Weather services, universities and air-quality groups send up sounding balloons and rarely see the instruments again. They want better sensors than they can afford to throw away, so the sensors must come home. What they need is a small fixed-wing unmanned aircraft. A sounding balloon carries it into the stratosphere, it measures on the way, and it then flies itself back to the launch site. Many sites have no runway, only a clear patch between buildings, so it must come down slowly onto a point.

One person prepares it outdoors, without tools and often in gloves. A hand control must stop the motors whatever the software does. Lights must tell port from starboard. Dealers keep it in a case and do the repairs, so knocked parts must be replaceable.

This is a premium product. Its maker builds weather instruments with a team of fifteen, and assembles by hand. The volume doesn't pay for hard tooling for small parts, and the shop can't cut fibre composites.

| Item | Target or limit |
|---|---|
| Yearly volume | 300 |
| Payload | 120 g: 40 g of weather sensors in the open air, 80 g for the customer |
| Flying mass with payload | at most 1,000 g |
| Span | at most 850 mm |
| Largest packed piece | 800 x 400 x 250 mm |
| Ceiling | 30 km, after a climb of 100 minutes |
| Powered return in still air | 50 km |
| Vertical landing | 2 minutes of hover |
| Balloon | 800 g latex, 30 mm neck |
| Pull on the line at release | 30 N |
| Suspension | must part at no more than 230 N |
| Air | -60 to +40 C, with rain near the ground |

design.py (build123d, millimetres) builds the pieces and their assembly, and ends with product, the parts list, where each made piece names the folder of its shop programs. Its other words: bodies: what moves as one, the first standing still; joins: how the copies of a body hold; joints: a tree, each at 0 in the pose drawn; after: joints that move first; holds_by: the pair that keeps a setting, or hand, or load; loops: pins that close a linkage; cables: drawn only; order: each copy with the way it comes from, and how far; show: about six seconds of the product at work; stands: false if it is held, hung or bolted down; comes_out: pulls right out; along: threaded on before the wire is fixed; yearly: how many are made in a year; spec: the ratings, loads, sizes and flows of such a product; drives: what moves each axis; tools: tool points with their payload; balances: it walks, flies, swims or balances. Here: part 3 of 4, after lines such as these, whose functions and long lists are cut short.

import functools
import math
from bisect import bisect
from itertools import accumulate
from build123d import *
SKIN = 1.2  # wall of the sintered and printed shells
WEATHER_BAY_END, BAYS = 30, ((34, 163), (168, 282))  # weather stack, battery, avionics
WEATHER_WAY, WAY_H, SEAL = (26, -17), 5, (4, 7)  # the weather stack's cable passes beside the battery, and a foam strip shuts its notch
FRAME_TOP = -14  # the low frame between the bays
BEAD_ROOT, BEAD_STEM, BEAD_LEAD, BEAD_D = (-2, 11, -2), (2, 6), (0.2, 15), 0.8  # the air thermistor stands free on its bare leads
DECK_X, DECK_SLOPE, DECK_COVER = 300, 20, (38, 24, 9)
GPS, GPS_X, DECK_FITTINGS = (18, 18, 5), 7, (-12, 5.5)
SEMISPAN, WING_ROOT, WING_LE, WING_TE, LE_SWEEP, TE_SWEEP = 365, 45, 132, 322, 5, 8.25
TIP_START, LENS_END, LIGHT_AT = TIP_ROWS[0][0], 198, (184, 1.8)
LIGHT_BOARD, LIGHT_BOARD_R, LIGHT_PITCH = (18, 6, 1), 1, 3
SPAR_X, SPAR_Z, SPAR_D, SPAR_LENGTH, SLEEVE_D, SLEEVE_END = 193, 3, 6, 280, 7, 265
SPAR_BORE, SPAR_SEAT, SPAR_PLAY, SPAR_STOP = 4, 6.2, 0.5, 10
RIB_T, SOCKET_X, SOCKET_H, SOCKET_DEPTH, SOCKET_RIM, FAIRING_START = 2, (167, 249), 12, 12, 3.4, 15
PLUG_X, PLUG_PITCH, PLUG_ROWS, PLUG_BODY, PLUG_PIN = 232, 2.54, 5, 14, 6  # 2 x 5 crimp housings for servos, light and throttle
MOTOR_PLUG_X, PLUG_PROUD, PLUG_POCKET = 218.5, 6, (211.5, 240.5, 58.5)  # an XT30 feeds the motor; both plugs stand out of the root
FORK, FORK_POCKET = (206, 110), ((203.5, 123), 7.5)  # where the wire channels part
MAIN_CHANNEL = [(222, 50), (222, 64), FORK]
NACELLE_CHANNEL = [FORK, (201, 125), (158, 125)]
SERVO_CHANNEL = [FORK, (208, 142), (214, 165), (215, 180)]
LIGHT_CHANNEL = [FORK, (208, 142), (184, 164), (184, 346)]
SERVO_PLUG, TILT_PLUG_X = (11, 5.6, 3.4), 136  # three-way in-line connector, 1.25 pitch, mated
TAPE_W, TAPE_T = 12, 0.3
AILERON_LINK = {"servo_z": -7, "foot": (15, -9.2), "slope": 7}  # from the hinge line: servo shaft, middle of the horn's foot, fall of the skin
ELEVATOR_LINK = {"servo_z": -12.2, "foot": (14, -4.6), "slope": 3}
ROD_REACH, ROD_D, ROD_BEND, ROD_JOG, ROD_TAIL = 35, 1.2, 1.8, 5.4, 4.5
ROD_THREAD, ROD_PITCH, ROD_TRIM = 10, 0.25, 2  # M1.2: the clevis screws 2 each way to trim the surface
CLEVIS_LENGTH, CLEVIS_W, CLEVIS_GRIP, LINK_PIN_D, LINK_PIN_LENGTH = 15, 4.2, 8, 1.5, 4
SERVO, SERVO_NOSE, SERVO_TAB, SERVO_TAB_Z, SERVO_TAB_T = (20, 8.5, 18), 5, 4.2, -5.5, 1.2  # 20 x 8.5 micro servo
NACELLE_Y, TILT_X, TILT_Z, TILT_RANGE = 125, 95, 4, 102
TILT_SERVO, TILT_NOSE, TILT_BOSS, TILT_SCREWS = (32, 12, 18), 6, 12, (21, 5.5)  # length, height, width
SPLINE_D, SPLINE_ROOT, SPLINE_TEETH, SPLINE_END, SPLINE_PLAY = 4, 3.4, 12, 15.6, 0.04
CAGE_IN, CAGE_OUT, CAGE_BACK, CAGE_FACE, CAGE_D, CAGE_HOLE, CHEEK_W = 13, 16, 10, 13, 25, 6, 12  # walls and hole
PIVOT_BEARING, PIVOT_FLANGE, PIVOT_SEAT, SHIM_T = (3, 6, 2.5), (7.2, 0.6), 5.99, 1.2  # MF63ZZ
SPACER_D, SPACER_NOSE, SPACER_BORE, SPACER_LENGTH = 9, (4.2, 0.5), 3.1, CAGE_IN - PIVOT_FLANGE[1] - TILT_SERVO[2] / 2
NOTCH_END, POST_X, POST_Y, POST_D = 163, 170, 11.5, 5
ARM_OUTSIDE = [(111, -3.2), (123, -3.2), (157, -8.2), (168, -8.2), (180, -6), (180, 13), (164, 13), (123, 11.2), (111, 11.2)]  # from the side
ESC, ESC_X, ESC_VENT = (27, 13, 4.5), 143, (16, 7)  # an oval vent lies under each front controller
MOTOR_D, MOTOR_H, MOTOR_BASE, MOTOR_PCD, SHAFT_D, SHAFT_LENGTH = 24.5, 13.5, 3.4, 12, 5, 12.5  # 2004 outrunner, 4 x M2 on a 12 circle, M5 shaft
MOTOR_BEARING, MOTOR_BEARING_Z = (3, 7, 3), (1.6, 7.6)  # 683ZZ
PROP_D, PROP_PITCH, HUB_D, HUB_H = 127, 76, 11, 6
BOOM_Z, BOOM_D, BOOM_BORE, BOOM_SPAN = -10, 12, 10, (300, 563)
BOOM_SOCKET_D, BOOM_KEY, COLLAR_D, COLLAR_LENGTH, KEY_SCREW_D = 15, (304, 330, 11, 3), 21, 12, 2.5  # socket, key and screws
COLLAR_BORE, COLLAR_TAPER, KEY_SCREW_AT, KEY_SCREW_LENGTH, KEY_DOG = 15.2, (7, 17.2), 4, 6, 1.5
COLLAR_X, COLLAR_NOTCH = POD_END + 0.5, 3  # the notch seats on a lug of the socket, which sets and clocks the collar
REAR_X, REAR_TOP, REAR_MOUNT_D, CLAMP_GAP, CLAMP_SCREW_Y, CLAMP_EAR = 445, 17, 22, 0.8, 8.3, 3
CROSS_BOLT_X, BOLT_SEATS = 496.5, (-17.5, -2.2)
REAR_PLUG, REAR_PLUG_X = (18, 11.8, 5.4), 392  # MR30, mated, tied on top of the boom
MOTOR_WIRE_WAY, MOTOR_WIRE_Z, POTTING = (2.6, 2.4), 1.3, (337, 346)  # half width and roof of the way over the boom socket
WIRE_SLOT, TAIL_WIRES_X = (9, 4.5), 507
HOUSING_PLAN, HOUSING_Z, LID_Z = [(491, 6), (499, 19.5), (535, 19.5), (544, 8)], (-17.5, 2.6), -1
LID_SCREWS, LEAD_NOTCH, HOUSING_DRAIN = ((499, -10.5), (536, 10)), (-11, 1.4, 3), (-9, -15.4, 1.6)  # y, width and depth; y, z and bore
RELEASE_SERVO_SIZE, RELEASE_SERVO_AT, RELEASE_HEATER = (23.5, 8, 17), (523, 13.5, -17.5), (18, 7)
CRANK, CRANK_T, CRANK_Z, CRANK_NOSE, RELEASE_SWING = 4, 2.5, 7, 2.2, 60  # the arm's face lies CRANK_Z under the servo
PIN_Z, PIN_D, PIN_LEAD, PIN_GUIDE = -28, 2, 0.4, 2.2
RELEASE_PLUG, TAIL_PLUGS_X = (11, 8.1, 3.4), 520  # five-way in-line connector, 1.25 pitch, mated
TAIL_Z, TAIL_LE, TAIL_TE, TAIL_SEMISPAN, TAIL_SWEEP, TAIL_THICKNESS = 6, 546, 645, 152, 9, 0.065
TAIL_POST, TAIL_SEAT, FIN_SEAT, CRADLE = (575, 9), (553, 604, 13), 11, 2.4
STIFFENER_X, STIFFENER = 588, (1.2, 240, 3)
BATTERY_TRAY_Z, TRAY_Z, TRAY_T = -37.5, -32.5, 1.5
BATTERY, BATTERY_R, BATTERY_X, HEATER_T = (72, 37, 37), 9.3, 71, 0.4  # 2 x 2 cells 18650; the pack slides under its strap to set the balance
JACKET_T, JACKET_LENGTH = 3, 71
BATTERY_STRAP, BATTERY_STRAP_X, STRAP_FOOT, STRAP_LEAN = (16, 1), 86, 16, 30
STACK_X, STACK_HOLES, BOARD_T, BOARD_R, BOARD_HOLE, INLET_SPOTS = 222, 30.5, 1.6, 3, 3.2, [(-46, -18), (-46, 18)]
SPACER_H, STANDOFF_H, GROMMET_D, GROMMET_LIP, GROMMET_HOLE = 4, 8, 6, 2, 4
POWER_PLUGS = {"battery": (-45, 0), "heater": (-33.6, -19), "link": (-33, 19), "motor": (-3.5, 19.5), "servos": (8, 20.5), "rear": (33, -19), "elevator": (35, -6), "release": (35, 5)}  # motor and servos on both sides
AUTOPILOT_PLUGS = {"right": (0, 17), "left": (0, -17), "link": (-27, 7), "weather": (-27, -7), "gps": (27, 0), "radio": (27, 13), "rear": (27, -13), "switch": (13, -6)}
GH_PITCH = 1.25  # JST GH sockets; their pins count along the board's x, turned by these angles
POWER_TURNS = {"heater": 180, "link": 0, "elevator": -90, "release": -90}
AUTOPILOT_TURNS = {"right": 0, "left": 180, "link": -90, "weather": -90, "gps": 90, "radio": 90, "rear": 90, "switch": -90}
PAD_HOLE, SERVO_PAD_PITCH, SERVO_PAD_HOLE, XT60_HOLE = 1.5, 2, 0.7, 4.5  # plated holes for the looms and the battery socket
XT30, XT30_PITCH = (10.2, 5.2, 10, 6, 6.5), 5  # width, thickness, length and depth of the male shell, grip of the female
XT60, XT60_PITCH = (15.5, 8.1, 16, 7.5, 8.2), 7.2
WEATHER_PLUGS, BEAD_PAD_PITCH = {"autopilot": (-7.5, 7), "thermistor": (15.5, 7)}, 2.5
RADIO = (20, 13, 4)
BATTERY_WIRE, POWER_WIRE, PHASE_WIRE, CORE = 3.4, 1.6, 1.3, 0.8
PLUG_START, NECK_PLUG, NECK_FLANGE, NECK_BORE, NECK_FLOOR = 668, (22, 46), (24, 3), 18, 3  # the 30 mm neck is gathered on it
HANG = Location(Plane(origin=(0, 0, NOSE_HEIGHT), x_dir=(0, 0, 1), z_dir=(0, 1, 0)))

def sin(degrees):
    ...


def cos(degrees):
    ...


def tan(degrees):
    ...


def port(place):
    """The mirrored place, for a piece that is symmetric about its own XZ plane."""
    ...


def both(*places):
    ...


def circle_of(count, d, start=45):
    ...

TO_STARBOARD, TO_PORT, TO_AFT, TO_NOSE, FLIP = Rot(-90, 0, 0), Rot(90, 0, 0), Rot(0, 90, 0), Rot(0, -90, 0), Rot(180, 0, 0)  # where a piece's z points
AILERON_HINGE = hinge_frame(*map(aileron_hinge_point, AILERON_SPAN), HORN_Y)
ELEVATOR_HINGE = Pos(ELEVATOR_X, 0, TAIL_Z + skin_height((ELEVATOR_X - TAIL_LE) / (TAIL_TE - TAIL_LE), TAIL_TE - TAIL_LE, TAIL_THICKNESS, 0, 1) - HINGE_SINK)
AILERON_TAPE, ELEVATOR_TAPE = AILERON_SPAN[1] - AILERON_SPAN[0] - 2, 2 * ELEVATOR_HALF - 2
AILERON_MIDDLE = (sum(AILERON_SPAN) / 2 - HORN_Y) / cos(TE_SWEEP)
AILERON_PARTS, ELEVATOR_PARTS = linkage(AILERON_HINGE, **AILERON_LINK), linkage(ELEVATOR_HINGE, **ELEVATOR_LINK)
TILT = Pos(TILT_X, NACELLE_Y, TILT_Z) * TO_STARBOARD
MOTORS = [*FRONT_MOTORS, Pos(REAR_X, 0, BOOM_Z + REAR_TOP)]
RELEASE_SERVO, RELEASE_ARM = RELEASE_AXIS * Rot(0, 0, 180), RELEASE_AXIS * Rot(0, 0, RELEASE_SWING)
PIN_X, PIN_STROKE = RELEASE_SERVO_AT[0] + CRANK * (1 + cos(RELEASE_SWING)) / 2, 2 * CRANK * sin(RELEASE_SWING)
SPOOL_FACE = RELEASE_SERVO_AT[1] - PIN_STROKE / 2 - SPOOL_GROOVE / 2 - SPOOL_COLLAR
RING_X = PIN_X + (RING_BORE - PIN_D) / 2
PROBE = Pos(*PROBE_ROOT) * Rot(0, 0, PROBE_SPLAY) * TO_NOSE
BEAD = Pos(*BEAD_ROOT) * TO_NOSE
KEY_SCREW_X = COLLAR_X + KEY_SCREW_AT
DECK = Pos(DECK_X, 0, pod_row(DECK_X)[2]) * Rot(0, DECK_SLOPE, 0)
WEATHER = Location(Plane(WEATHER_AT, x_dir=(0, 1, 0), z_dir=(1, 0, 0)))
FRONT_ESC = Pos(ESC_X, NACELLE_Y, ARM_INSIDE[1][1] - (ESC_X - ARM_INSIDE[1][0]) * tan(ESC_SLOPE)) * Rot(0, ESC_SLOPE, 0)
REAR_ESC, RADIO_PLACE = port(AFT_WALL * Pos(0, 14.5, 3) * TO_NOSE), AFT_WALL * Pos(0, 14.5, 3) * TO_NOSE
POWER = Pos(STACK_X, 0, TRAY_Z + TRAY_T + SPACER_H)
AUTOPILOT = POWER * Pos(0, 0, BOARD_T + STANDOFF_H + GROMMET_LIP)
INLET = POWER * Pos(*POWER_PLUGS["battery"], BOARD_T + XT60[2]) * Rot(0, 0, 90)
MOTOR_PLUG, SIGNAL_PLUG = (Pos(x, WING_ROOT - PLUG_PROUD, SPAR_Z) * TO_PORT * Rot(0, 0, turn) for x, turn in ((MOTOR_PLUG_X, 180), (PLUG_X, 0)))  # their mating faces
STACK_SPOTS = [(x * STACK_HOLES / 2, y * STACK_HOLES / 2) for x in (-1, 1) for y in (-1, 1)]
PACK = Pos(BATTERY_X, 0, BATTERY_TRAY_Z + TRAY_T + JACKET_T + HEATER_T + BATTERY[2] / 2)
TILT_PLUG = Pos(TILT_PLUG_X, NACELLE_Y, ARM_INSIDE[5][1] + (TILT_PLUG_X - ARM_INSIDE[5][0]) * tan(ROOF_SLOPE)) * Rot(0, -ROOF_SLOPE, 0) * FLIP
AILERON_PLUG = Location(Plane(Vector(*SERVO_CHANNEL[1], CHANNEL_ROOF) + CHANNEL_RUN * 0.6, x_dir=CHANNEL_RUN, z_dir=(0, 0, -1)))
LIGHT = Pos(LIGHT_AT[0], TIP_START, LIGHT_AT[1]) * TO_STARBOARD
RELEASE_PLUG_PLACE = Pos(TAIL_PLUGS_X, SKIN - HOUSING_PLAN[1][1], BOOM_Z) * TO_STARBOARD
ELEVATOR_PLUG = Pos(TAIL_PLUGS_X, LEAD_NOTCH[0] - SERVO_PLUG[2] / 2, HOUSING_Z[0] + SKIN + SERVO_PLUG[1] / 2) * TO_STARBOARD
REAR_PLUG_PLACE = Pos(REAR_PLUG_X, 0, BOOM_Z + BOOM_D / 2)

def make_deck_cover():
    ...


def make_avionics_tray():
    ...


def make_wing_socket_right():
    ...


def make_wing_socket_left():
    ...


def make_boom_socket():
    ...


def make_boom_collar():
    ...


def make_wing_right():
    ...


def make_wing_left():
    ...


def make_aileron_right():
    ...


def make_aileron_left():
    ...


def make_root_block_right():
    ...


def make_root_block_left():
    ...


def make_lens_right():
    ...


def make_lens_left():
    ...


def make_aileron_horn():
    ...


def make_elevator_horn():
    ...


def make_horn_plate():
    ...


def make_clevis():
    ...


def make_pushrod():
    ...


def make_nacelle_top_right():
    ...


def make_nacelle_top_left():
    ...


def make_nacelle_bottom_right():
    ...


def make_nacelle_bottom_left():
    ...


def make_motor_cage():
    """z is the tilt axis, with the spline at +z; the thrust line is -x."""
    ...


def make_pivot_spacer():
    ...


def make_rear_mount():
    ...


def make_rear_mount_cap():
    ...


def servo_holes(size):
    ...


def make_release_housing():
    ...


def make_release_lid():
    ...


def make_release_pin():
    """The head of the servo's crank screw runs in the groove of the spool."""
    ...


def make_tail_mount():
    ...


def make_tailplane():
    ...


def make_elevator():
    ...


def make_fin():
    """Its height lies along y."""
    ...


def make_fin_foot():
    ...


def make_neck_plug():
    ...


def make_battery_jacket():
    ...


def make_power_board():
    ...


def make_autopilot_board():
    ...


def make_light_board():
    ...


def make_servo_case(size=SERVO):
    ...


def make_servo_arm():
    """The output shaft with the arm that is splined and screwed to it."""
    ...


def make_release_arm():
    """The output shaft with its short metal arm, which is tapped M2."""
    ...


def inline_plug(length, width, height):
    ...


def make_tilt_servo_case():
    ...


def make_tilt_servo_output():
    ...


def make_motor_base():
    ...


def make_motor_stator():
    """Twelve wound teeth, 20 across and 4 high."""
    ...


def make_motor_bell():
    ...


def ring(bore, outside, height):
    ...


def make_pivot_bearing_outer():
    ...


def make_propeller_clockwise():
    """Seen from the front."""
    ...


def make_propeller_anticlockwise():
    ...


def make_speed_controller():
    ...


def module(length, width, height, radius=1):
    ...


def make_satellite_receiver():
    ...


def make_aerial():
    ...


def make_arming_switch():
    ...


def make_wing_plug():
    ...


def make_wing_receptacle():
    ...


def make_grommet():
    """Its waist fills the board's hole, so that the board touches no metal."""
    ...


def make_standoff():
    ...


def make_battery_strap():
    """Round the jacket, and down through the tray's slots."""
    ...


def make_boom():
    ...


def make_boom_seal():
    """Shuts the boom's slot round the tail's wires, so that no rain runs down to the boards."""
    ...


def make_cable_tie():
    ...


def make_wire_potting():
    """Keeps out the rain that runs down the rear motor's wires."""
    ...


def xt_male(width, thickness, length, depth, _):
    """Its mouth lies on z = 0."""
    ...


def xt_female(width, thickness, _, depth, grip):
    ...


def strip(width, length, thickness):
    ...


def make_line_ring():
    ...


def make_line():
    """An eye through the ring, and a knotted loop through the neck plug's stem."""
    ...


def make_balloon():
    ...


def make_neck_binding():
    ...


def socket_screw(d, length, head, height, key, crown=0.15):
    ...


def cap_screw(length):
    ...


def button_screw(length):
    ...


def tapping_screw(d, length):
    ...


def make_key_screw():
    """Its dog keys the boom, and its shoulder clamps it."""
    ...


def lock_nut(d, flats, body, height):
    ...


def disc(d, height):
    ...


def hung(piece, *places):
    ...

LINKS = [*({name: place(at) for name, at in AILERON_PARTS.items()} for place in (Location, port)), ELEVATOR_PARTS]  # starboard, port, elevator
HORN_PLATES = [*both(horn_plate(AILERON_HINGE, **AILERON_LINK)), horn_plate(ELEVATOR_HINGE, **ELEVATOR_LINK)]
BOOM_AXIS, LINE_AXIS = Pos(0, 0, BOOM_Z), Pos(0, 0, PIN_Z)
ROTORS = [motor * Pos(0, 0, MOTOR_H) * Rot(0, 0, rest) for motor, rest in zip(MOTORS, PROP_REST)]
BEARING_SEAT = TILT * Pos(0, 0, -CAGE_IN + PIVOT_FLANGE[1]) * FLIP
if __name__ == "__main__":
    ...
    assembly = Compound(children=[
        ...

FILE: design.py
        HANG * PACK * make_battery_jacket(),  # Battery jacket-1
        HANG * PACK * Pos(BATTERY_STRAP_X - BATTERY_X, 0, 0) * make_battery_strap(),  # Battery strap-1
        HANG * Pos(0, 0, TRAY_Z) * make_avionics_tray(),  # Avionics tray-1
        *hung(button_screw(25), *(Pos(STACK_X + x, y, TRAY_Z) * FLIP for x, y in STACK_SPOTS)),  # Stack screw
        *hung(button_screw(12), *(Pos(STACK_X + x, y, TRAY_Z) * FLIP for x, y in INLET_SPOTS)),  # Inlet screw
        *hung(ring(BOARD_HOLE, 6, SPACER_H), *(POWER * Pos(x, y, -SPACER_H) for x, y in STACK_SPOTS + INLET_SPOTS)),  # Stack spacer
        HANG * POWER * make_power_board(),  # Power board-1
        HANG * INLET * xt_male(*XT60),  # Battery socket-1
        HANG * INLET * xt_female(*XT60),  # Battery plug-1
        *hung(make_standoff(), *(POWER * Pos(x, y, BOARD_T) for x, y in STACK_SPOTS)),  # Stack standoff
        HANG * AUTOPILOT * make_autopilot_board(),  # Autopilot board-1
        *hung(make_grommet(), *(AUTOPILOT * Pos(x, y, 0) for x, y in STACK_SPOTS)),  # Stack grommet
        *hung(lock_nut(3, 5.5, 2.4, 4), *(AUTOPILOT * Pos(x, y, BOARD_T + GROMMET_LIP) for x, y in STACK_SPOTS), *(POWER * Pos(x, y, BOARD_T) for x, y in INLET_SPOTS)),  # Stack nut
        HANG * RADIO_PLACE * module(*RADIO),  # Radio-1
        HANG * DECK * make_deck_cover(),  # Deck cover-1
        HANG * DECK * Pos(GPS_X, 0, -DECK_COVER[2] + 0.3) * make_satellite_receiver(),  # Satellite receiver-1
        HANG * DECK * Pos(DECK_FITTINGS[0], DECK_FITTINGS[1], 0) * make_aerial(),  # Aerial-1
        HANG * DECK * Pos(DECK_FITTINGS[0], -DECK_FITTINGS[1], 0) * make_arming_switch(),  # Arming switch-1
        HANG * make_wing_socket_right(),  # Wing socket right-1
        HANG * make_wing_socket_left(),  # Wing socket left-1
        *hung(make_wing_receptacle(), *both(SIGNAL_PLUG)),  # Wing receptacle
        *hung(xt_female(*XT30), *both(MOTOR_PLUG)),  # Wing power receptacle
        HANG * Pos(SPAR_X, -SPAR_LENGTH / 2, SPAR_Z) * TO_STARBOARD * ring(SPAR_BORE, SPAR_D, SPAR_LENGTH),  # Spar-1
        *hung(ring(SPAR_BORE, SPAR_D, SPAR_STOP), *both(Pos(SPAR_X, SPAR_LENGTH / 2 + SPAR_PLAY, SPAR_Z) * TO_STARBOARD)),  # Spar stop
        HANG * make_wing_right(),  # Wing right-1
        HANG * make_wing_left(),  # Wing left-1
        *hung(ring(SPAR_D + 0.1, SLEEVE_D, SLEEVE_END - WING_ROOT - RIB_T), *both(Pos(SPAR_X, WING_ROOT + RIB_T, SPAR_Z) * TO_STARBOARD)),  # Spar sleeve
        HANG * make_root_block_right(),  # Root block right-1
        HANG * make_root_block_left(),  # Root block left-1
        *hung(make_wing_plug(), *both(SIGNAL_PLUG)),  # Wing plug
        *hung(xt_male(*XT30), *both(MOTOR_PLUG)),  # Wing power plug
        HANG * LIGHT * make_light_board(),  # White light board-1
        HANG * port(LIGHT) * make_light_board(),  # Red light board-1
        HANG * make_lens_right(),  # Lens right-1
        HANG * make_lens_left(),  # Lens left-1
        HANG * make_aileron_right(),  # Aileron right-1
        HANG * make_aileron_left(),  # Aileron left-1
        *hung(strip(TAPE_W, AILERON_TAPE, TAPE_T), *both(AILERON_HINGE * Rot(0, AILERON_LINK["slope"], 0) * Pos(0, AILERON_MIDDLE, 0))),  # Aileron hinge
        *hung(make_aileron_horn(), AILERON_HINGE, port(AILERON_HINGE)),  # Aileron horn
        *hung(make_horn_plate(), *HORN_PLATES),  # Horn plate
        *hung(make_servo_case(), *(link["servo"] for link in LINKS)),  # Micro servo
        *hung(make_servo_arm(), *(link["arm"] for link in LINKS)),  # Servo arm
        *hung(inline_plug(*SERVO_PLUG), *both(AILERON_PLUG, TILT_PLUG), ELEVATOR_PLUG),  # Servo plug
        *hung(make_pushrod(), *(link["rod"] for link in LINKS)),  # Pushrod
        *hung(make_clevis(), *(link["clevis"] for link in LINKS)),  # Clevis
        *hung(disc(LINK_PIN_D, LINK_PIN_LENGTH), *(link["pin"] for link in LINKS)),  # Link pin
        HANG * make_nacelle_top_right(),  # Nacelle top right-1
        HANG * make_nacelle_top_left(),  # Nacelle top left-1
        HANG * make_nacelle_bottom_right(),  # Nacelle bottom right-1
        HANG * make_nacelle_bottom_left(),  # Nacelle bottom left-1
        *hung(tapping_screw(2.2, 9.5), *both(*(Pos(POST_X, NACELLE_Y + y, ARM_OUTSIDE[2][1]) * FLIP for y in (-POST_Y, POST_Y)))),  # Saddle screw
        *hung(cap_screw(6), *both(*(Pos(TILT_X + TILT_SCREWS[0], NACELLE_Y + y, z) * turn for z, turn in ((ARM_OUTSIDE[-1][1], Pos()), (ARM_OUTSIDE[0][1], FLIP)) for y in (-TILT_SCREWS[1], TILT_SCREWS[1])))),  # Tilt servo screw, thread lock
        *hung(make_speed_controller(), *both(FRONT_ESC), REAR_ESC),  # Speed controller
        *hung(make_tilt_servo_case(), *both(TILT)),  # Tilt servo
        *hung(make_tilt_servo_output(), *both(TILT)),  # Tilt servo output
        *hung(make_motor_cage(), *both(TILT)),  # Motor cage
        *hung(ring(2.7, 6, 0.5), *both(TILT * Pos(0, 0, CAGE_OUT))),  # Spline washer
        *hung(socket_screw(2.5, 5, 4.5, 2.5, 2), *both(TILT * Pos(0, 0, CAGE_OUT + 0.5))),  # Spline screw, thread lock
        *hung(make_pivot_bearing_outer(), *both(BEARING_SEAT)),  # Pivot bearing outer
        *hung(ring(PIVOT_BEARING[0], 4.3, PIVOT_BEARING[2]), *both(BEARING_SEAT)),  # Pivot bearing inner
        *hung(make_pivot_spacer(), *both(BEARING_SEAT * Pos(0, 0, -SPACER_LENGTH))),  # Pivot spacer
        *hung(ring(SPACER_BORE, SPACER_NOSE[0], SHIM_T), *both(BEARING_SEAT * Pos(0, 0, PIVOT_BEARING[2]))),  # Pivot shim
        *hung(button_screw(12), *both(BEARING_SEAT * Pos(0, 0, PIVOT_BEARING[2] + SHIM_T))),  # Pivot screw, thread lock
        *hung(make_motor_base(), *MOTORS),  # Motor base
        *hung(make_motor_stator(), *MOTORS),  # Motor stator
        *hung(ring(*MOTOR_BEARING), *(motor * Pos(0, 0, z) for motor in MOTORS for z in MOTOR_BEARING_Z)),  # Motor bearing
        *hung(make_motor_bell(), *MOTORS),  # Motor bell
        *hung(cap_screw(6), *(motor * Pos(x, y, CAGE_BACK - CAGE_FACE) * FLIP for motor in MOTORS for x, y in circle_of(4, MOTOR_PCD))),  # Motor screw, thread lock
        *hung(make_propeller_anticlockwise(), ROTORS[0], ROTORS[2]),  # Propeller anticlockwise
        HANG * ROTORS[1] * make_propeller_clockwise(),  # Propeller clockwise-1
        *hung(lock_nut(SHAFT_D, 8, 4.7, 6.2), *(rotor * Pos(0, 0, HUB_H) for rotor in ROTORS)),  # Propeller nut
        HANG * BOOM_AXIS * make_boom_socket(),  # Boom socket-1
        HANG * Pos(COLLAR_X, 0, BOOM_Z) * TO_AFT * make_boom_collar(),  # Boom collar-1
        *hung(make_key_screw(), *both(Pos(KEY_SCREW_X, COLLAR_D / 2, BOOM_Z) * TO_STARBOARD)),  # Boom key screw, thread lock
        HANG * BOOM_AXIS * make_boom(),  # Boom-1
        HANG * Pos(REAR_X, 0, BOOM_Z) * make_rear_mount(),  # Rear mount-1
        HANG * Pos(REAR_X, 0, BOOM_Z) * make_rear_mount_cap(),  # Rear mount cap-1
        *hung(tapping_screw(2.2, 9.5), *both(Pos(REAR_X, CLAMP_SCREW_Y, BOOM_Z - CLAMP_GAP / 2 - CLAMP_EAR) * FLIP)),  # Clamp screw
        HANG * REAR_PLUG_PLACE * inline_plug(*REAR_PLUG),  # Rear motor plug-1
        HANG * Pos(REAR_PLUG_X - 2, 0, BOOM_Z) * make_cable_tie(),  # Cable tie-1
        HANG * make_wire_potting(),  # Wire potting-1
        HANG * make_release_housing(),  # Release housing-1
        HANG * BOOM_AXIS * make_boom_seal(),  # Boom seal-1
        HANG * RELEASE_SERVO * make_servo_case(RELEASE_SERVO_SIZE),  # Release servo-1

        HANG * RELEASE_SERVO * Pos(RELEASE_SERVO_SIZE[0] / 2 - SERVO_NOSE, 0, -RELEASE_SERVO_SIZE[2] - HEATER_T / 2) * strip(*RELEASE_HEATER, HEATER_T),  # Release heater-1
        HANG * RELEASE_PLUG_PLACE * inline_plug(*RELEASE_PLUG),  # Release plug-1
        *hung(tapping_screw(1.6, 5), *(RELEASE_SERVO * Pos(x, 0, SERVO_TAB_Z) * FLIP for x in servo_holes(RELEASE_SERVO_SIZE)), *(Pos(*spot, HOUSING_Z[1]) for spot in LID_SCREWS)),  # Release screw
        HANG * RELEASE_ARM * make_release_arm(),  # Release arm-1
        HANG * RELEASE_ARM * Pos(CRANK, 0, CRANK_Z) * cap_screw(3),  # Crank screw, thread lock-1
        HANG * make_release_lid(),  # Release lid-1
        HANG * Pos(PIN_X, SPOOL_FACE, PIN_Z) * TO_STARBOARD * make_release_pin(),  # Release pin-1
        HANG * make_tail_mount(),  # Tail mount-1
        HANG * Pos(CROSS_BOLT_X, 0, BOLT_SEATS[1]) * cap_screw(18),  # Cross bolt-1
        HANG * Pos(CROSS_BOLT_X, 0, BOLT_SEATS[0]) * FLIP * lock_nut(2, 4, 1.6, 2.2),  # Cross bolt nut-1
        HANG * make_tailplane(),  # Tailplane-1
        HANG * Pos(STIFFENER_X, 0, TAIL_Z + STIFFENER[2] / 2) * strip(*STIFFENER),  # Tailplane stiffener-1
        HANG * make_elevator(),  # Elevator-1
        HANG * ELEVATOR_HINGE * Rot(0, ELEVATOR_LINK["slope"], 0) * strip(TAPE_W, ELEVATOR_TAPE, TAPE_T),  # Elevator hinge-1
        HANG * ELEVATOR_HINGE * make_elevator_horn(),  # Elevator horn-1
        HANG * make_fin_foot(),  # Fin foot-1
        HANG * Pos(0, 0, FIN_SEAT) * TO_PORT * make_fin(),  # Fin-1
        *hung(tapping_screw(2.2, 6.5), *both(Pos(*TAIL_POST, FIN_SEAT))),  # Tail screw
        HANG * Pos(RING_X, 0, PIN_Z) * TO_PORT * make_line_ring(),  # Line ring-1
        HANG * LINE_AXIS * make_line(),  # Line-1
        HANG * Pos(PLUG_START, 0, PIN_Z) * TO_AFT * make_neck_plug(),  # Neck plug-1
        HANG * LINE_AXIS * make_neck_binding(),  # Neck binding-1
        HANG * LINE_AXIS * make_balloon(),  # Balloon-1
    ])


# ---------------------------------------------------------------- the product

UP, DOWN, AFT, AHEAD, STARBOARD, PORT = (0, 0, 1), (0, 0, -1), (1, 0, 0), (-1, 0, 0), (0, 1, 0), (0, -1, 0)
RED, BLACK, SIGNAL = "red rubber", "black rubber", "dark grey rubber"
SERVO_LEAD, SERIAL_LEAD = (BLACK, RED, SIGNAL), (RED, SIGNAL, SIGNAL, BLACK)


def spot(point):
    """A point, or the origin of a place, as the aircraft hangs."""
    return [round(v, 3) for v in (HANG * (point if isinstance(point, Location) else Pos(*point))).position]


def way(direction):
    """A direction, or the z of a place, as the aircraft hangs."""
    x, y, z = Plane(direction).z_dir if isinstance(direction, Location) else Vector(direction).normalized()
    return [round(v, 6) for v in (y, z, x)]


def copies(name, *numbers):
    return [f"{name}-{k}" for k in numbers or (1,)]


def put(names, direction=(0, 0, 1), travel=30):
    return {"put": names if isinstance(names, list) else [names], "from": way(direction), "travel": travel}


def group(name, first, *steps):
    return {"group": name, "steps": [{"put": first if isinstance(first, list) else [first]}, *steps]}


def hinge(name, on, moves, place, limits=None, **more):
    return {"name": name, "type": "hinge", "on": on, "moves": moves, "at": spot(place), "axis": way(place), **({"range": limits} if limits else {}), **more}


def cable(d, finish, points, first=("frame", 0)):
    """A cable along a polyline with its corners rounded. Its first so many points ride on another body."""
    points = [p.position if isinstance(p, Location) else Vector(p) for p in points]
    legs = [b - a for a, b in zip(points, points[1:])]
    body = [first[0] if k < first[1] else "frame" for k in range(len(points))]
    through = [[body[0], spot(points[0]), way(legs[0])]]
    for k, (before, after) in enumerate(zip(legs, legs[1:]), 1):
        room = min(before.length * (0.95 if k == 1 else 0.48), after.length * (0.95 if k == len(legs) - 1 else 0.48))
        tangent = min(max(5 * d * tan(before.get_angle(after) / 2), 2), room)
        through += [[body[k], spot(points[k] + leg.normalized() * reach), way(leg)] for leg, reach in ((before, -tangent), (after, tangent))]
    return {"d": d, "finish": finish, "through": [*through, [body[-1], spot(points[-1]), way(legs[-1])]]}


def on_board(place, plug, height=0, x=0, y=0):
    return tuple((place * Pos(plug[0] + x, plug[1] + y, BOARD_T + height)).position)


def on_pins(place, plug, turn, pins, height, x=0, pitch=GH_PITCH):
    """A point for each core of a lead, in line with its pin of a socket; pins gives their numbers."""
    offsets = [(pin - (len(pins) + 1) / 2) * pitch for pin in pins]
    return [on_board(place, plug, height, x + along * cos(turn), along * sin(turn)) for along in offsets]


def in_channel(points, z, aside=0):
    return [(x + aside, y + aside * (x < FORK[0] and y < NACELLE_Y + 1), z) for x, y in points]


def lead(finishes, across, points, d=CORE):
    """Cores side by side. A lead that twists has a list of directions across it, one for each point. Where the cores part, a point is a list, one for each core."""
    def spread(point, direction):
        middle = point.position if isinstance(point, Location) else Vector(point)
        return [middle + Vector(direction) * d * (k - (len(finishes) - 1) / 2) for k in range(len(finishes))]

    across = across if isinstance(across, list) else len(points) * [across]
    rows = [p if isinstance(p, list) else spread(p, a) for p, a in zip(points, across)]
    return [cable(d, finish, core) for finish, core in zip(finishes, zip(*rows))]


def wing_cables(side, name):
    def run(d, finish, points, *first):
        return cable(d, finish, [(x, side * y, z) for x, y, z in points], *first)

    def flat(finishes, across, points):
        return lead(finishes, across, [(x, side * y, z) for x, y, z in points])

    def contact(k):
        return PLUG_X + (k % PLUG_ROWS - (PLUG_ROWS - 1) / 2) * PLUG_PITCH, SPAR_Z + (k // PLUG_ROWS - 0.5) * PLUG_PITCH

    def to_plug(k, y):
        x, z = contact(k)
        return [(x, y, z), (x, face - PLUG_BODY, z)]

    def from_plug(at, aside, z, back=PLUG_BODY):
        x, bend = MAIN_CHANNEL[1]
        return [(at[0], face + back, at[1]), (at[0], face + PLUG_BODY + 2, at[1]), (x + aside, PLUG_POCKET[2] - 1, z), (x + aside, bend, z)]

    def on_esc(x, y):
        return tuple((FRONT_ESC * Pos(x * ESC[0] / 2, y, ESC[2] / 2)).position)

    def at_plug(place, end, out=0, rise=0):
        return tuple((Pos(0, 0, rise) * place * Pos(end * (SERVO_PLUG[0] / 2 + out), 0, SERVO_PLUG[2] / 2)).position)

    face, nacelle, cables = WING_ROOT - PLUG_PROUD, [FORK, NACELLE_CHANNEL[1], (NOTCH_END + 2, NACELLE_Y)], []
    tilt_back, base = TILT_X + TILT_SERVO[0] - TILT_NOSE, TILT_X - CAGE_FACE - MOTOR_BASE / 2
    for step, k in enumerate((0, 1, 2, 3, 4, 9)):  # supply and return of tilt servo, aileron servo and light
        x, y, z = on_board(POWER, POWER_PLUGS["servos"], 0, (step - 2.5) * SERVO_PAD_PITCH)
        cables.append(run(CORE, (RED, BLACK)[step % 2], [(x, y, z), (x, y, z + 3), (x, y + 2, z + 7), (x, y + 2, z + 15), (contact(k)[0], y - 1, z + 21), *to_plug(k, y - 1 - k // PLUG_ROWS)]))
    pins = on_pins(AUTOPILOT, AUTOPILOT_PLUGS[name], AUTOPILOT_TURNS[name], (1, 2, 3, 4), 4)
    for step, (finish, (x, y, z)) in enumerate(zip((SIGNAL, BLACK, SIGNAL, SIGNAL), pins)):  # throttle and its return, tilt, aileron
        inboard = 3 * CORE * step if side < 0 else 0  # the port socket faces the other way, so its cores pass each other
        cables.append(run(CORE, finish, [(x, abs(y), z), (x, abs(y), z + 5), *to_plug(PLUG_ROWS + step, abs(y) - inboard)]))
    for pole, finish, light, throttle in ((-1, RED, 4, 5), (1, BLACK, 9, 6)):
        x, y, z = on_board(POWER, POWER_PLUGS["motor"], 0, pole * XT30_PITCH / 2)
        cables += [run(POWER_WIRE, finish, [(x, y, z), (x, y, z + 4), (x, y + 5.5, z + 9.5), (x, y + 5.5, SPAR_Z), (x, face - XT30[4], SPAR_Z)]),
                   run(POWER_WIRE, finish, [*from_plug((x, SPAR_Z), pole * 1.8, -3, XT30[2]), *in_channel(nacelle, -3, pole * 1.6), on_esc(1, pole * 3)]),
                   run(CORE, finish, [*from_plug(contact(light), 0.9, -1.8 + pole / 2), *in_channel(LIGHT_CHANNEL[:-1], -1.8 + pole / 2), (LIGHT_AT[0], TIP_START - 8, -1.8 + pole / 2),
                                      (LIGHT_AT[0] + pole * LIGHT_PITCH / 2, TIP_START, LIGHT_AT[1])]),
                   run(CORE, SIGNAL if pole < 0 else BLACK, [*from_plug(contact(throttle), 0, -2.8 + pole * CORE / 2), *in_channel(nacelle, -2.8 + pole * CORE / 2), on_esc(1, pole * CORE / 2)])]
    for finish, rise, tilt, aileron in zip(SERVO_LEAD, (-CORE, 0, CORE), (1, 0, 7), (3, 2, 8)):
        z = rise - 1.8
        cables += [run(CORE, finish, [*from_plug(contact(tilt), -1.6, z), *in_channel(nacelle, z, -1.4), at_plug(TILT_PLUG, 1, 6, rise), at_plug(TILT_PLUG, 1, 0, rise)]),
                   run(CORE, finish, [*from_plug(contact(aileron), 2, z), *in_channel(SERVO_CHANNEL[:2], z), at_plug(AILERON_PLUG, -1, 0, rise)])]
    cables += [*flat(SERVO_LEAD, STARBOARD, [at_plug(TILT_PLUG, -1), (tilt_back, NACELLE_Y, TILT_Z + 4)]),
               *flat(SERVO_LEAD, UP, [at_plug(AILERON_PLUG, 1), *in_channel(SERVO_CHANNEL[2:3], -1.5), tuple((AILERON_PARTS["servo"] * Pos(0.5, 1.8, -SERVO[2])).position)])]
    for y in (NACELLE_Y - 1.4, NACELLE_Y, NACELLE_Y + 1.4):  # the loop under the servo lets the cage tilt
        cables.append(run(PHASE_WIRE, BLACK, [(base, y, TILT_Z - 10), (base, y, TILT_Z - 26), (TILT_X + 13, y, TILT_Z - 31), (tilt_back + 3, y, -2.4), on_esc(-1, y - NACELLE_Y)], (f"{name} cage", 2)))
    return cables


def pod_cables():
    back, (side, height), boom_top = BATTERY_X + BATTERY[0] / 2, WEATHER_WAY, BOOM_Z + BOOM_D / 2

    def edge(name, count, out=0, up=0):
        plug = AUTOPILOT_PLUGS[name]
        return on_pins(AUTOPILOT, plug, AUTOPILOT_TURNS[name], range(1, count + 1), 2 + up, math.copysign(out, plug[0]))

    def over_power(name, count, height):
        return on_pins(POWER, POWER_PLUGS[name], POWER_TURNS[name], range(1, count + 1), height)

    def on_rear_esc(x, y, z=ESC[2]):
        return REAR_ESC * Pos(x, y, z)

    def under_deck(x, y, z):
        return DECK * Pos(x, y, z)

    cables = []
    for pole, finish in ((1, RED), (-1, BLACK)):
        x, y, z = on_board(POWER, POWER_PLUGS["battery"], XT60[2] + XT60[4], 0, pole * XT60_PITCH / 2)
        pad = [on_board(POWER, POWER_PLUGS["rear"], rise, -pole * XT30_PITCH / 2) for rise in (0, 8)]
        cables += [cable(BATTERY_WIRE, finish, [(back, y, -6), (back + 30, y, z + 12), (x, y, z + 12), (x, y, z)]),
                   cable(POWER_WIRE, finish, [*pad, on_rear_esc(-10, pole * 3, 12), on_rear_esc(-10, pole * 3)])]
    weather = [on_pins(WEATHER, WEATHER_PLUGS["autopilot"], 0, (1, 2, 3, 4), rise) for rise in (4, 9)]
    switch = [on_pins(AUTOPILOT, AUTOPILOT_PLUGS["switch"], AUTOPILOT_TURNS["switch"], (1, 2), rise) for rise in (4, 18)]
    link_x, (link_y, pilot_y) = STACK_X + POWER_PLUGS["link"][0] - 3, (POWER_PLUGS["link"][1], AUTOPILOT_PLUGS["link"][1])
    level, fold = on_board(AUTOPILOT, (0, 0), 2)[2], (1, -GH_PITCH / CORE, 0)  # the link is folded over, so that it joins like pins
    cables += [
        *lead(SERIAL_LEAD, [DOWN, (-GH_PITCH / CORE, 0, -1), AHEAD], [(BATTERY_X + JACKET_LENGTH / 2, -BATTERY[1] / 2, -12), on_board(POWER, POWER_PLUGS["heater"], 13.4), over_power("heater", 5, 4)[:4]]),
        *lead((*3 * (SIGNAL,), BLACK, RED, BLACK, *4 * (SIGNAL,)), [AFT, AFT, fold, fold, PORT],
              [over_power("link", 10, 4), (link_x, link_y, level + 7), (link_x, pilot_y, level + 7), (link_x, pilot_y, level), edge("link", 10)]),
        *lead(SERIAL_LEAD, DOWN, [*weather, (WEATHER_BAY_END - 4, -14, height), (WEATHER_BAY_END - 4, -side, height), (BAYS[0][0] + 16, -side, height),
                                  (BAYS[0][1] - 20, -side, FRAME_TOP + 8), (BAYS[1][0] + 4, -side, FRAME_TOP + 8), edge("weather", 4, 8), edge("weather", 4)]),
        *lead((SIGNAL, BLACK), STARBOARD, [BEAD * Pos(0, 0, -BEAD_STEM[1]), BEAD * Pos(0, 0, -BEAD_STEM[1] - 2.5),
                                           on_pins(WEATHER, WEATHER_PLUGS["thermistor"], 0, (1, 2), -BOARD_T, pitch=BEAD_PAD_PITCH)], CORE / 2),
        *lead(SERIAL_LEAD, STARBOARD, [edge("radio", 4), edge("radio", 4, 10), RADIO_PLACE * Pos(-5, 0, RADIO[2])]),
        *lead((SIGNAL, BLACK), STARBOARD, [edge("rear", 2), edge("rear", 2, 10), on_rear_esc(-5, 0)]),
        *lead((RED, *4 * (SIGNAL,), BLACK), STARBOARD, [edge("gps", 6), edge("gps", 6, 5), edge("gps", 6, 5, 16), under_deck(-20, 0, -14), under_deck(-10, 0, -8), under_deck(GPS_X - GPS[0] / 2, 0, -8)]),
        *lead((SIGNAL, BLACK), PORT, [*switch, under_deck(DECK_FITTINGS[0], -DECK_FITTINGS[1], -14), under_deck(DECK_FITTINGS[0], -DECK_FITTINGS[1], -8)]),
        cable(1.1, BLACK, [under_deck(*DECK_FITTINGS, -6), under_deck(*DECK_FITTINGS, -12), RADIO_PLACE * Pos(RADIO[0] / 2 + 6, -5, 3), RADIO_PLACE * Pos(RADIO[0] / 2, -3, 2)])]
    for k in (-1, 0, 1):  # the rear motor's wires, along the top of the boom and through their plug
        x, y, z, lane, pin = BAYS[1][1] - 2.6, k * PHASE_WIRE, MOTOR_WIRE_Z, 1.4 * k, (3.5 * k, boom_top + REAR_PLUG[2] / 2)
        ahead, behind, motor = REAR_PLUG_X - REAR_PLUG[0] / 2, REAR_PLUG_X + REAR_PLUG[0] / 2, BOOM_Z + REAR_TOP + MOTOR_BASE / 2
        cables += [cable(PHASE_WIRE, BLACK, [(x + y, -8, z), (x + y, y, z), (COLLAR_X + COLLAR_LENGTH, y, z), (ahead - 6, *pin), (ahead, *pin)]),
                   cable(PHASE_WIRE, BLACK, [(behind, *pin), (behind + 6, *pin), (REAR_X - 28, lane, boom_top + PHASE_WIRE / 2), (REAR_X - 19, lane, motor), (REAR_X - 10, lane, motor)])]
    return cables


def tail_cables():
    """From the power board through the boom to the two plugs in the release housing, and from those to servos and heater."""
    cables, (x, y, z), top = [], RELEASE_SERVO_AT, HOUSING_Z[1] - SKIN - CORE
    release, elevator = ((place * Pos(0, 0, SERVO_PLUG[2] / 2)).position for place in (RELEASE_PLUG_PLACE, ELEVATOR_PLUG))
    half, rising, falling = Vector(SERVO_PLUG[0] / 2, 0, 0), (-1, 0, 1), (-1, 0, -1)
    for name, finishes, pins, lane, plug, over in (("release", (BLACK, RED, *SERVO_LEAD[::-1]), (2, 1, 4, 5, 3), 1, release, top),  # the heater's return and supply; the servo's signal, supply and return
                                                   ("elevator", SERVO_LEAD[::-1], (2, 1, 3), -1, elevator, top - CORE)):
        start = on_pins(POWER, POWER_PLUGS[name], POWER_TURNS[name], pins, 4)
        knee = [(*core[:2], BOOM_Z + (k - (len(pins) - 1) / 2) * CORE) for k, core in enumerate(start)]
        cables += lead(finishes, [STARBOARD, UP, UP, UP, rising, AHEAD, AHEAD, falling, DOWN],
                       [start, knee, (BAYS[1][1] - 10, 2.5 * lane, BOOM_Z), (CROSS_BOLT_X + 1, 2.5 * lane, BOOM_Z), (TAIL_WIRES_X, lane * CORE / 2, BOOM_Z),
                        (TAIL_WIRES_X, lane * CORE / 2, over), (TAIL_WIRES_X, plug.Y, over), (TAIL_WIRES_X, plug.Y, plug.Z), plug - half])
    back, roof, notch = x + SERVO_NOSE, z + RELEASE_SERVO_SIZE[2], (LEAD_NOTCH[0], LID_Z - LEAD_NOTCH[2] / 2)
    heater = back - (RELEASE_SERVO_SIZE[0] - RELEASE_HEATER[0]) / 2
    for finishes, shift, end in ((SERVO_LEAD, -CORE, (back, y + 1, roof - 2)), ((RED, BLACK), 1.5 * CORE, (heater, y - 1.5, roof + HEATER_T + CORE / 2))):
        turn, level = back + 4 - shift, release.Z + shift
        cables += lead(finishes, [UP, rising, AHEAD, (-1, -1, 0), PORT], [release + half + Vector(0, 0, shift), (turn, release.Y, level), (turn, release.Y, LID_Z), (turn, *end[1:]), end])
    return cables + lead(SERVO_LEAD, [UP, (-0.7, 0, 1), (-0.7, 0, 1), UP, UP, UP], [elevator + half, (back + 5, elevator.Y, elevator.Z), (back + 8, *notch), (HOUSING_PLAN[-1][0] + 4, *notch),
                                                                                    *(ELEVATOR_PARTS["servo"] * Pos(-SERVO_NOSE - out, 0, 3 - SERVO[2]) for out in (10, 0))])


def thread(d, pitch, start, end, male=False):
    return {"male": male, "d": d, "pitch": pitch, "from": list(start), "to": list(end)}


FOAM_GREY, NYLON_BLACK, SMOKE, CARBON = "#3b3335 plastic", "#1d1c1e plastic", "#77767c plastic", "#17171b plastic"
MOTOR = "brushless outrunner motor 2004, 2100 rpm/V, 14.8 V 12 A, sensorless"
MICRO_SERVO = "micro servo 20 x 8.5, 5 V, 0.2 N m, metal spur gears 280:1, potentiometer, greased for -60 C"
RELEASE_SERVO_UNIT = "micro servo 23.5 x 8 in a metal case, 5 V, 0.32 N m, steel spur gears 440:1, potentiometer, greased for -60 C"
TILT_SERVO_UNIT = "tilt servo in a metal case, 5 V, 0.5 N m, steel spur gears 300:1, potentiometer, greased for -60 C"
MADE = {
    ("foam", FOAM_GREY): ["Pod right", "Pod left", "Hatch", "Wing right", "Wing left", "Aileron right", "Aileron left", "Tailplane", "Elevator", "Fin"],  # expanded polypropylene
    ("foam", "light grey plastic"): ["Battery jacket"],
    ("PA12", NYLON_BLACK): ["Nose cap", "Nose frame", "Deck cover", "Wing socket right", "Wing socket left", "Root block right", "Root block left", "Boom socket", "Rear mount", "Rear mount cap", "Release housing", "Release lid", "Tail mount", "Fin foot"],
    ("PA12", "white plastic"): ["Aileron horn", "Elevator horn", "Horn plate"],
    ("PA12", SMOKE): ["Nacelle top right", "Nacelle top left", "Nacelle bottom right", "Nacelle bottom left"],
    ("resin", "#f4f6f2 plastic"): ["Lens right"],
    ("resin", "#e0303c plastic"): ["Lens left"],
    ("plywood", "plywood"): ["Hatch tongue", "Battery tray", "Avionics tray"],
    ("FR4", "green plastic"): ["Power board", "Autopilot board", "Weather board", "White light board", "Red light board"],
    ("aluminium 6061-T6", "black anodised aluminium"): ["Motor cage", "Boom collar", "Pivot spacer", "Probe tube"],
    ("stainless steel 304", "stainless steel"): ["Pushrod"],
    ("stainless steel 303", "stainless steel"): ["Release pin"]}
STANDARD = {
    "Hatch magnet": "MAGNET 5x2", "Nose screw": "TAPPING 2.2x6.5", "Weather board screw": "TAPPING 2.2x6.5", "Tail screw": "TAPPING 2.2x6.5", "Saddle screw": "TAPPING 2.2x9.5", "Clamp screw": "TAPPING 2.2x9.5",
    "Release screw": "TAPPING 1.6x5", "Stack screw": "ISO7380 M3x25", "Inlet screw": "ISO7380 M3x12", "Stack nut": "ISO10511 M3", "Link pin": "ISO2338 1.5x4", "Tilt servo screw, thread lock": "ISO4762 M2x6", "Spline washer": "ISO7089 M2.5",
    "Spline screw, thread lock": "ISO4762 M2.5x5", "Pivot screw, thread lock": "ISO7380 M3x12", "Motor screw, thread lock": "ISO4762 M2x6", "Propeller nut": "ISO7040 M5",
    "Crank screw, thread lock": "ISO4762 M2x3", "Cross bolt": "ISO4762 M2x18", "Cross bolt nut": "ISO10511 M2"}
BOUGHT = {  # what is bought, finish, material, grams
    "Hatch strap": ("hook-and-loop strap 22 wide", "#2a1f22 plastic", "fabric", 2.5),
    "Air thermistor": ("NTC bead thermistor 10k, 0.8 across, aluminised, on bare leads from a potted stem", "aluminium", "glass", 0.05),
    "Airspeed sensor": ("differential pressure sensor XGZP6897D, 1 kPa, I2C", NYLON_BLACK, "PPS-GF40", 0.5),
    "Pitot hose": ("silicone hose 2.5 x 4", "#d9d6cf plastic", "silicone", 0.4),
    "Battery": ("lithium-ion battery 4S 14.8 V 3 Ah of 18650 cells, 30 A, 45 A peak, with protection board and thermistor", "blue plastic", "PVC", 198),
    "Battery heater": ("film heater 14.8 V 8 W with 40 C thermostat, thermal fuse and thermistor", "#c8781e plastic", "PET", 3.7),
    "Battery strap": ("hook-and-loop strap 16 wide", NYLON_BLACK, "fabric", 1.5),
    "Battery socket": ("XT60 connector, male, 30 A, 60 A peak", "yellow plastic", "PA6", 3.3),
    "Battery plug": ("XT60 connector, female, 30 A, 60 A peak", "yellow plastic", "PA6", 3.2),
    "Stack spacer": ("nylon spacer 3.2 x 6 x 4", NYLON_BLACK, "PA6", 0.09),
    "Stack standoff": ("nylon hexagon standoff M3 x 8", NYLON_BLACK, "PA6", 0.17),
    "Stack grommet": ("silicone damping grommet M3 for a 4 mm hole", "#d85a2a plastic", "silicone", 0.09),
    "Drain wick": ("polyester felt strip 3 x 3, cut to 3: water seeps out, and spray stays out", NYLON_BLACK, "felt", 0.01),
    "Bulkhead seal": ("self-adhesive EPDM foam strip 4 x 7, cut to 52", NYLON_BLACK, "foam", 0.2),
    "Radio": ("2.4 GHz telemetry radio module, 5 V 0.25 W", "#24407a plastic", "FR4", 2.2),
    "Aerial": ("2.4 GHz whip aerial", NYLON_BLACK, "TPE", 1),
    "Satellite receiver": ("GNSS receiver module with patch aerial and I2C compass, 5 V, airborne mode", "#b9a27a plastic", "FR4", 4.9),
    "Arming switch": ("sealed latching push switch 6 mm, arming and stop button", "red plastic", "PA6", 0.6),
    "Wing receptacle": ("crimp connector 2 x 5, female, 2.54 pitch, 3 A a contact", NYLON_BLACK, "PBT-GF30", 0.9),
    "Wing plug": ("crimp connector 2 x 5, male, 2.54 pitch, 3 A a contact", NYLON_BLACK, "PBT-GF30", 0.9),
    "Wing power receptacle": ("XT30 connector, female, 15 A, 30 A peak", "yellow plastic", "PA6", 0.9),
    "Wing power plug": ("XT30 connector, male, 15 A, 30 A peak", "yellow plastic", "PA6", 0.8),
    "Rear motor plug": ("MR30 in-line connector, three ways, keyed, 15 A", NYLON_BLACK, "PA6", 2.2),
    "Spar": ("carbon tube 6 x 4 x 280", CARBON, "carbon fibre", 6.8),
    "Spar stop": ("carbon tube 6 x 4 x 10", CARBON, "carbon fibre", 0.24),
    "Spar sleeve": ("carbon tube 7 x 6.1 x 218", CARBON, "carbon fibre", 3.1),
    "Boom": ("carbon tube 12 x 10 x 263, cut, notched and drilled by its supplier", CARBON, "carbon fibre", 14),  # the shop cuts no carbon fibre
    "Boom key screw, thread lock": ("dog-point set screw ISO 4028 M2.5 x 6, A2", "stainless steel", "stainless steel 304", 0.16),
    "Tailplane stiffener": ("carbon strip 3 x 1.2 x 240", CARBON, "carbon fibre", 1.3),
    "Aileron hinge": ("glass-fibre hinge tape 12 wide", "#2b2628 plastic", "fabric", 0.8),
    "Elevator hinge": ("glass-fibre hinge tape 12 wide", "#2b2628 plastic", "fabric", 0.8),
    "Micro servo": (MICRO_SERVO, "#26222a plastic", "ABS", 5.5),
    "Servo arm": (MICRO_SERVO, "white plastic", "PA6", 0.4),
    "Release servo": (RELEASE_SERVO_UNIT, "black anodised aluminium", "aluminium 6061-T6", 8.3),
    "Release arm": (RELEASE_SERVO_UNIT, "aluminium", "aluminium 6061-T6", 0.7),
    "Release heater": ("self-limiting film heater 14.8 V 2.5 W, 40 C, with thermal fuse", "#c8781e plastic", "PET", 0.1),
    "Release plug": ("in-line connector, five ways, 1.25 pitch, keyed", "white plastic", "PA6", 0.3),
    "Clevis": ("nylon clevis, threaded M1.2, for a 1.5 pin", "white plastic", "PA6", 0.2),
    "Servo plug": ("in-line connector, three ways, 1.25 pitch, keyed", "white plastic", "PA6", 0.2),
    "Tilt servo": (TILT_SERVO_UNIT, "black anodised aluminium", "aluminium 6061-T6", 15),
    "Tilt servo output": (TILT_SERVO_UNIT, "steel", "stainless steel 304", 1),
    "Speed controller": ("brushless speed controller 2-4S 20 A, sealed in shrink sleeve", "#50505a plastic", "FR4", 4.5),
    "Pivot bearing outer": ("flanged ball bearing MF63ZZ 3 x 6 x 2.5", "steel", "stainless steel 420", 0.25),
    "Pivot bearing inner": ("flanged ball bearing MF63ZZ 3 x 6 x 2.5", "steel", "stainless steel 420", 0.1),
    "Pivot shim": ("shim ring 3.1 x 4.2 x 1.2", "steel", "stainless steel 304", 0.06),
    "Motor base": (MOTOR, "black anodised aluminium", "aluminium 7075-T6", 2),
    "Motor stator": (MOTOR, "copper", "copper", 7),
    "Motor bearing": (MOTOR, "steel", "bearing steel 100Cr6", 0.45),
    "Motor bell": (MOTOR, "black anodised aluminium", "aluminium 7075-T6", 7.5),
    "Propeller anticlockwise": ("propeller 5 x 3, two blades, anticlockwise", "#4a4a52 plastic", "PC", 2.3),
    "Propeller clockwise": ("propeller 5 x 3, two blades, clockwise", "#4a4a52 plastic", "PC", 2.3),
    "Cable tie": ("cable tie 2.5 wide", NYLON_BLACK, "PA6", 0.1),
    "Wire potting": ("polyurethane adhesive sealant, foam-safe", NYLON_BLACK, "rubber", 0.2),
    "Boom seal": ("polyurethane adhesive sealant, foam-safe", NYLON_BLACK, "rubber", 0.05),
    "Line ring": ("welded ring 8 x 1.2", "stainless steel", "stainless steel 304", 0.26),
    "Line": ("nylon cord 1.5 mm, parts under 230 N", "#d9d6cf plastic", "fabric", 0.25),
    "Neck plug": ("balloon neck plug", "grey plastic", "acetal (POM)", 9),
    "Neck binding": ("cloth tape, wound on as a band", "#15161f plastic", "fabric", 6),
    "Balloon": ("latex sounding balloon 800 g, filled with helium", "#b4977f plastic", "rubber", 800)}
MOTOR_HOLES = [thread(2, 0.4, (x, y, 0), (x, y, MOTOR_BASE)) for x, y in circle_of(4, MOTOR_PCD)]
MORE = {
    "Boom collar": {"threads": [thread(KEY_SCREW_D, 0.45, (0, side * COLLAR_D / 2, KEY_SCREW_AT), (0, side * COLLAR_BORE / 2, KEY_SCREW_AT)) for side in (1, -1)]},
    "Boom key screw, thread lock": {"threads": [thread(KEY_SCREW_D, 0.45, (0, 0, 0), (0, 0, KEY_DOG - KEY_SCREW_LENGTH), True)]},
    "Tilt servo": {"threads": [thread(3, 0.5, (0, 0, -TILT_SERVO[2] / 2), (0, 0, 6.5 - TILT_SERVO[2] / 2)),
                               *(thread(2, 0.4, (TILT_SCREWS[0], -TILT_SERVO[1] / 2, z), (TILT_SCREWS[0], TILT_SERVO[1] / 2, z)) for z in (-TILT_SCREWS[1], TILT_SCREWS[1]))]},
    "Tilt servo output": {"threads": [thread(2.5, 0.45, (0, 0, SPLINE_END), (0, 0, SPLINE_END - 6))]},
    "Release arm": {"threads": [thread(2, 0.4, (CRANK, 0, CRANK_Z), (CRANK, 0, CRANK_Z - CRANK_T))]},
    "Clevis": {"threads": [thread(ROD_D, ROD_PITCH, (-CLEVIS_LENGTH, 0, 0), (CLEVIS_GRIP - CLEVIS_LENGTH, 0, 0))]},
    "Stack standoff": {"threads": [thread(3, 0.5, (0, 0, 0), (0, 0, STANDOFF_H))]},
    "Motor base": {"threads": MOTOR_HOLES},
    "Motor bell": {"threads": [thread(SHAFT_D, 0.8, (0, 0, MOTOR_H + SHAFT_LENGTH), (0, 0, MOTOR_H + 3), True)]},
    "Aileron hinge": {"flexible": True}, "Elevator hinge": {"flexible": True}, "Battery heater": {"flexible": True},
    # The balloon and its fittings are a launch set bought for one flight: it lifts the aircraft, which holds it by its pin and lets it go
    **{name: {"prop": True} for name in ("Line ring", "Line", "Neck plug", "Neck binding", "Balloon")}}
PIECES = {
    **{name: {"folder": name.lower().replace(" ", "_"), "material": material, "finish": finish} for (material, finish), names in MADE.items() for name in names},
    **{name: {"bought": size} for name, size in STANDARD.items()},
    **{name: dict(zip(("bought", "finish", "material", "grams"), row)) for name, row in BOUGHT.items()}}

LINE_LOAD, PIN_FRICTION, THRUST = 30, 1.1, 5.4  # newtons on the line when it is let go; dry ring 0.6, guide and trough 0.5; newtons a rotor
SIDES = ((1, "right", 1), (2, "left", -1))  # number of the copies, name, sign of y
SURFACES = ((1, "right aileron", "Aileron right-1", "Aileron horn-1", "Aileron hinge-1", "Wing right-1", AILERON_HINGE),
            (2, "left aileron", "Aileron left-1", "Aileron horn-2", "Aileron hinge-2", "Wing left-1", port(AILERON_HINGE)),
            (3, "elevator", "Elevator-1", "Elevator horn-1", "Elevator hinge-1", "Tailplane-1", ELEVATOR_HINGE))
PROPELLERS = ((1, "right", "Propeller anticlockwise-1"), (2, "left", "Propeller clockwise-1"), (3, "rear", "Propeller anticlockwise-2"))


def motor_parts(k):
    return [f"Motor base-{k}", f"Motor stator-{k}", *copies("Motor bearing", 2 * k - 1, 2 * k)]


def motor_screws(k):
    return copies("Motor screw, thread lock", *range(4 * k - 3, 4 * k + 1))


def linkage_steps(k, horn_name):
    link = LINKS[k - 1]
    return [{"put": [f"Pushrod-{k}"], "in_place": "threaded"}, put(f"Clevis-{k}", link["clevis"] * TO_AFT, 9),
            put(horn_name, SURFACES[k - 1][-1] * FLIP), put(f"Horn plate-{k}", SURFACES[k - 1][-1], 8), put(f"Link pin-{k}", link["pin"], 6)]


def wing_steps(k, name, sign):
    out, inboard, (_, _, aileron, horn_name, tape, wing, frame) = (0, sign, 0), (0, -sign, 0), SURFACES[k - 1]
    light = "White light board-1" if sign > 0 else "Red light board-1"
    return [
        group(f"{name} drive", f"Motor cage-{k}",
              put([f"Pivot bearing outer-{k}", f"Pivot bearing inner-{k}"], out, 5), put([*motor_parts(k), f"Motor bell-{k}"], AHEAD), put(motor_screws(k), AFT, 25),
              {"put": [f"Tilt servo-{k}", f"Tilt servo output-{k}"], "path": [[3 * v for v in way(inboard)], [25 * v for v in way(AFT)]]},
              put(f"Pivot spacer-{k}", UP, 15), put(f"Pivot shim-{k}", inboard, 8), put(f"Pivot screw, thread lock-{k}", inboard, 16),
              put(f"Spline washer-{k}", out, 5), put(f"Spline screw, thread lock-{k}", out, 10)),
        group(f"{name} nacelle floor", f"Nacelle bottom {name}-1", put(f"Speed controller-{k}", UP, 15)),
        group(f"{name} nacelle roof", f"Nacelle top {name}-1", put(f"Servo plug-{2 * k}", DOWN, 15)),
        group(f"{name} root", f"Root block {name}-1", put([f"Wing plug-{k}", f"Wing power plug-{k}"], inboard, 20)),
        group(f"{name} sleeve", f"Spar sleeve-{k}", put(f"Spar stop-{k}", inboard, 110)),
        group(f"{name} wing", wing, put(f"@{name} sleeve", inboard, 270),
              put(f"@{name} root", inboard), put(light, out), put(f"Lens {name}-1", out), put(aileron, frame * TO_AFT, 60), put(tape, UP, 10),
              put([f"Micro servo-{k}", f"Servo arm-{k}"], frame * FLIP), put(f"Servo plug-{2 * k - 1}", DOWN, 10), *linkage_steps(k, horn_name),
              put(f"@{name} nacelle roof", UP), put(f"@{name} drive", DOWN), put(copies("Tilt servo screw, thread lock", 4 * k - 3, 4 * k - 2), UP, 10),
              put(f"@{name} nacelle floor", DOWN, 20), put(copies("Tilt servo screw, thread lock", 4 * k - 1, 4 * k), DOWN, 10), put(copies("Saddle screw", 2 * k - 1, 2 * k), DOWN, 15))]


ORDER = [
    {"put": ["Pod left-1"]},
    put(copies("Hatch magnet", 3, 4)), put("Wing socket left-1", PORT),
    put("Nose frame-1", STARBOARD, 40), put("Battery tray-1", STARBOARD, 40), put("Boom socket-1", STARBOARD), put("Drain wick-1", STARBOARD),
    group("power", "Power board-1", put("Battery socket-1")),  # the wing looms and the rear speed controller are soldered to it on the bench
    group("autopilot", "Autopilot board-1", put(copies("Stack grommet", 1, 2, 3, 4), DOWN, 8)),
    group("avionics", "Avionics tray-1",
          put([*copies("Stack screw", 1, 2, 3, 4), *copies("Inlet screw", 1, 2)], DOWN), put(copies("Stack spacer", 1, 2, 3, 4, 5, 6)), put("@power"),
          put(copies("Stack nut", 5, 6)), put(copies("Stack standoff", 1, 2, 3, 4)), put("@autopilot"), put(copies("Stack nut", 1, 2, 3, 4))),
    put("@avionics", STARBOARD, 40), put("Speed controller-3", (-0.1, 1, 0)),
    group("starboard half", "Pod right-1", put(copies("Hatch magnet", 1, 2)), put("Wing socket right-1", STARBOARD), put("Radio-1", (-0.1, -1, 0))),
    put("@starboard half", STARBOARD, 50),
    *(put([f"Wing receptacle-{k}", f"Wing power receptacle-{k}"], (0, -sign, 0), 14) for k, _, sign in SIDES),
    group("deck", "Deck cover-1", put("Satellite receiver-1", DECK * FLIP), put("Aerial-1", DECK), put("Arming switch-1", DECK)),
    put("@deck", DECK),
    group("weather board", "Weather board-1", put("Airspeed sensor-1", AFT)),
    group("weather stack", "Nose cap-1", put("Probe tube-1", PROBE, 40), put("Air thermistor-1", AHEAD), put("@weather board", AFT), put(copies("Weather board screw", 1, 2), AFT), put("Pitot hose-1", AFT)),
    put("@weather stack", AHEAD), put(copies("Nose screw", 1, 2), AHEAD), put("Bulkhead seal-1", AFT, 15),
    put("Boom collar-1", AFT),
    group("rear drive", "Rear mount-1", put([*motor_parts(3), "Motor bell-3"]), put(motor_screws(3), DOWN)),
    group("release servo", "Release arm-1", put("Crank screw, thread lock-1", DOWN, 8), put("Release servo-1", UP, 15), put("Release heater-1", UP, 8)),
    group("tail", "Tail mount-1", put(["Micro servo-3", "Servo arm-3"], DOWN)),
    group("boom", "Boom-1",
          put("@rear drive"), put("Rear mount cap-1", DOWN), put(copies("Clamp screw", 1, 2), DOWN),
          put("Release housing-1", AFT, 90), put("Cross bolt-1"), put("Cross bolt nut-1", DOWN), put("@tail", AFT),
          {"put": ["Boom seal-1"], "in_place": "poured"}, put(["Release plug-1", "Servo plug-5"]),
          put("Line ring-1", DOWN),  # the ring goes in at launch, with the pin drawn by its servo
          put("Release pin-1", STARBOARD), put("@release servo"), put(copies("Release screw", 1, 2)), put("Release lid-1"), put(copies("Release screw", 3, 4)),
          group("tailplane", "Tailplane-1", put("Tailplane stiffener-1"), put("Elevator-1", AFT, 50), put("Elevator hinge-1")),
          put("@tailplane"), put("Fin foot-1"), put(copies("Tail screw", 1, 2)), put("Fin-1"), *linkage_steps(3, "Elevator horn-1")),
    put("@boom", AFT, 70), put("Boom key screw, thread lock-1", STARBOARD), put("Boom key screw, thread lock-2", PORT), put("Rear motor plug-1"), {"put": ["Cable tie-1"], "in_place": "tied"},
    {"put": ["Wire potting-1"], "in_place": "poured"},

    put("Spar-1", STARBOARD, 200),
    *(step for k, name, sign in SIDES for step in (*wing_steps(k, name, sign), put(f"@{name} wing", (0, sign, 0), 110))),
    *(step for k, _, prop in PROPELLERS for step in (put(prop, MOTORS[k - 1]), put(f"Propeller nut-{k}", MOTORS[k - 1]))),
    group("pack", "Battery-1", {"put": ["Battery heater-1"], "in_place": "wound"}, put("Battery jacket-1", AFT, 110)),
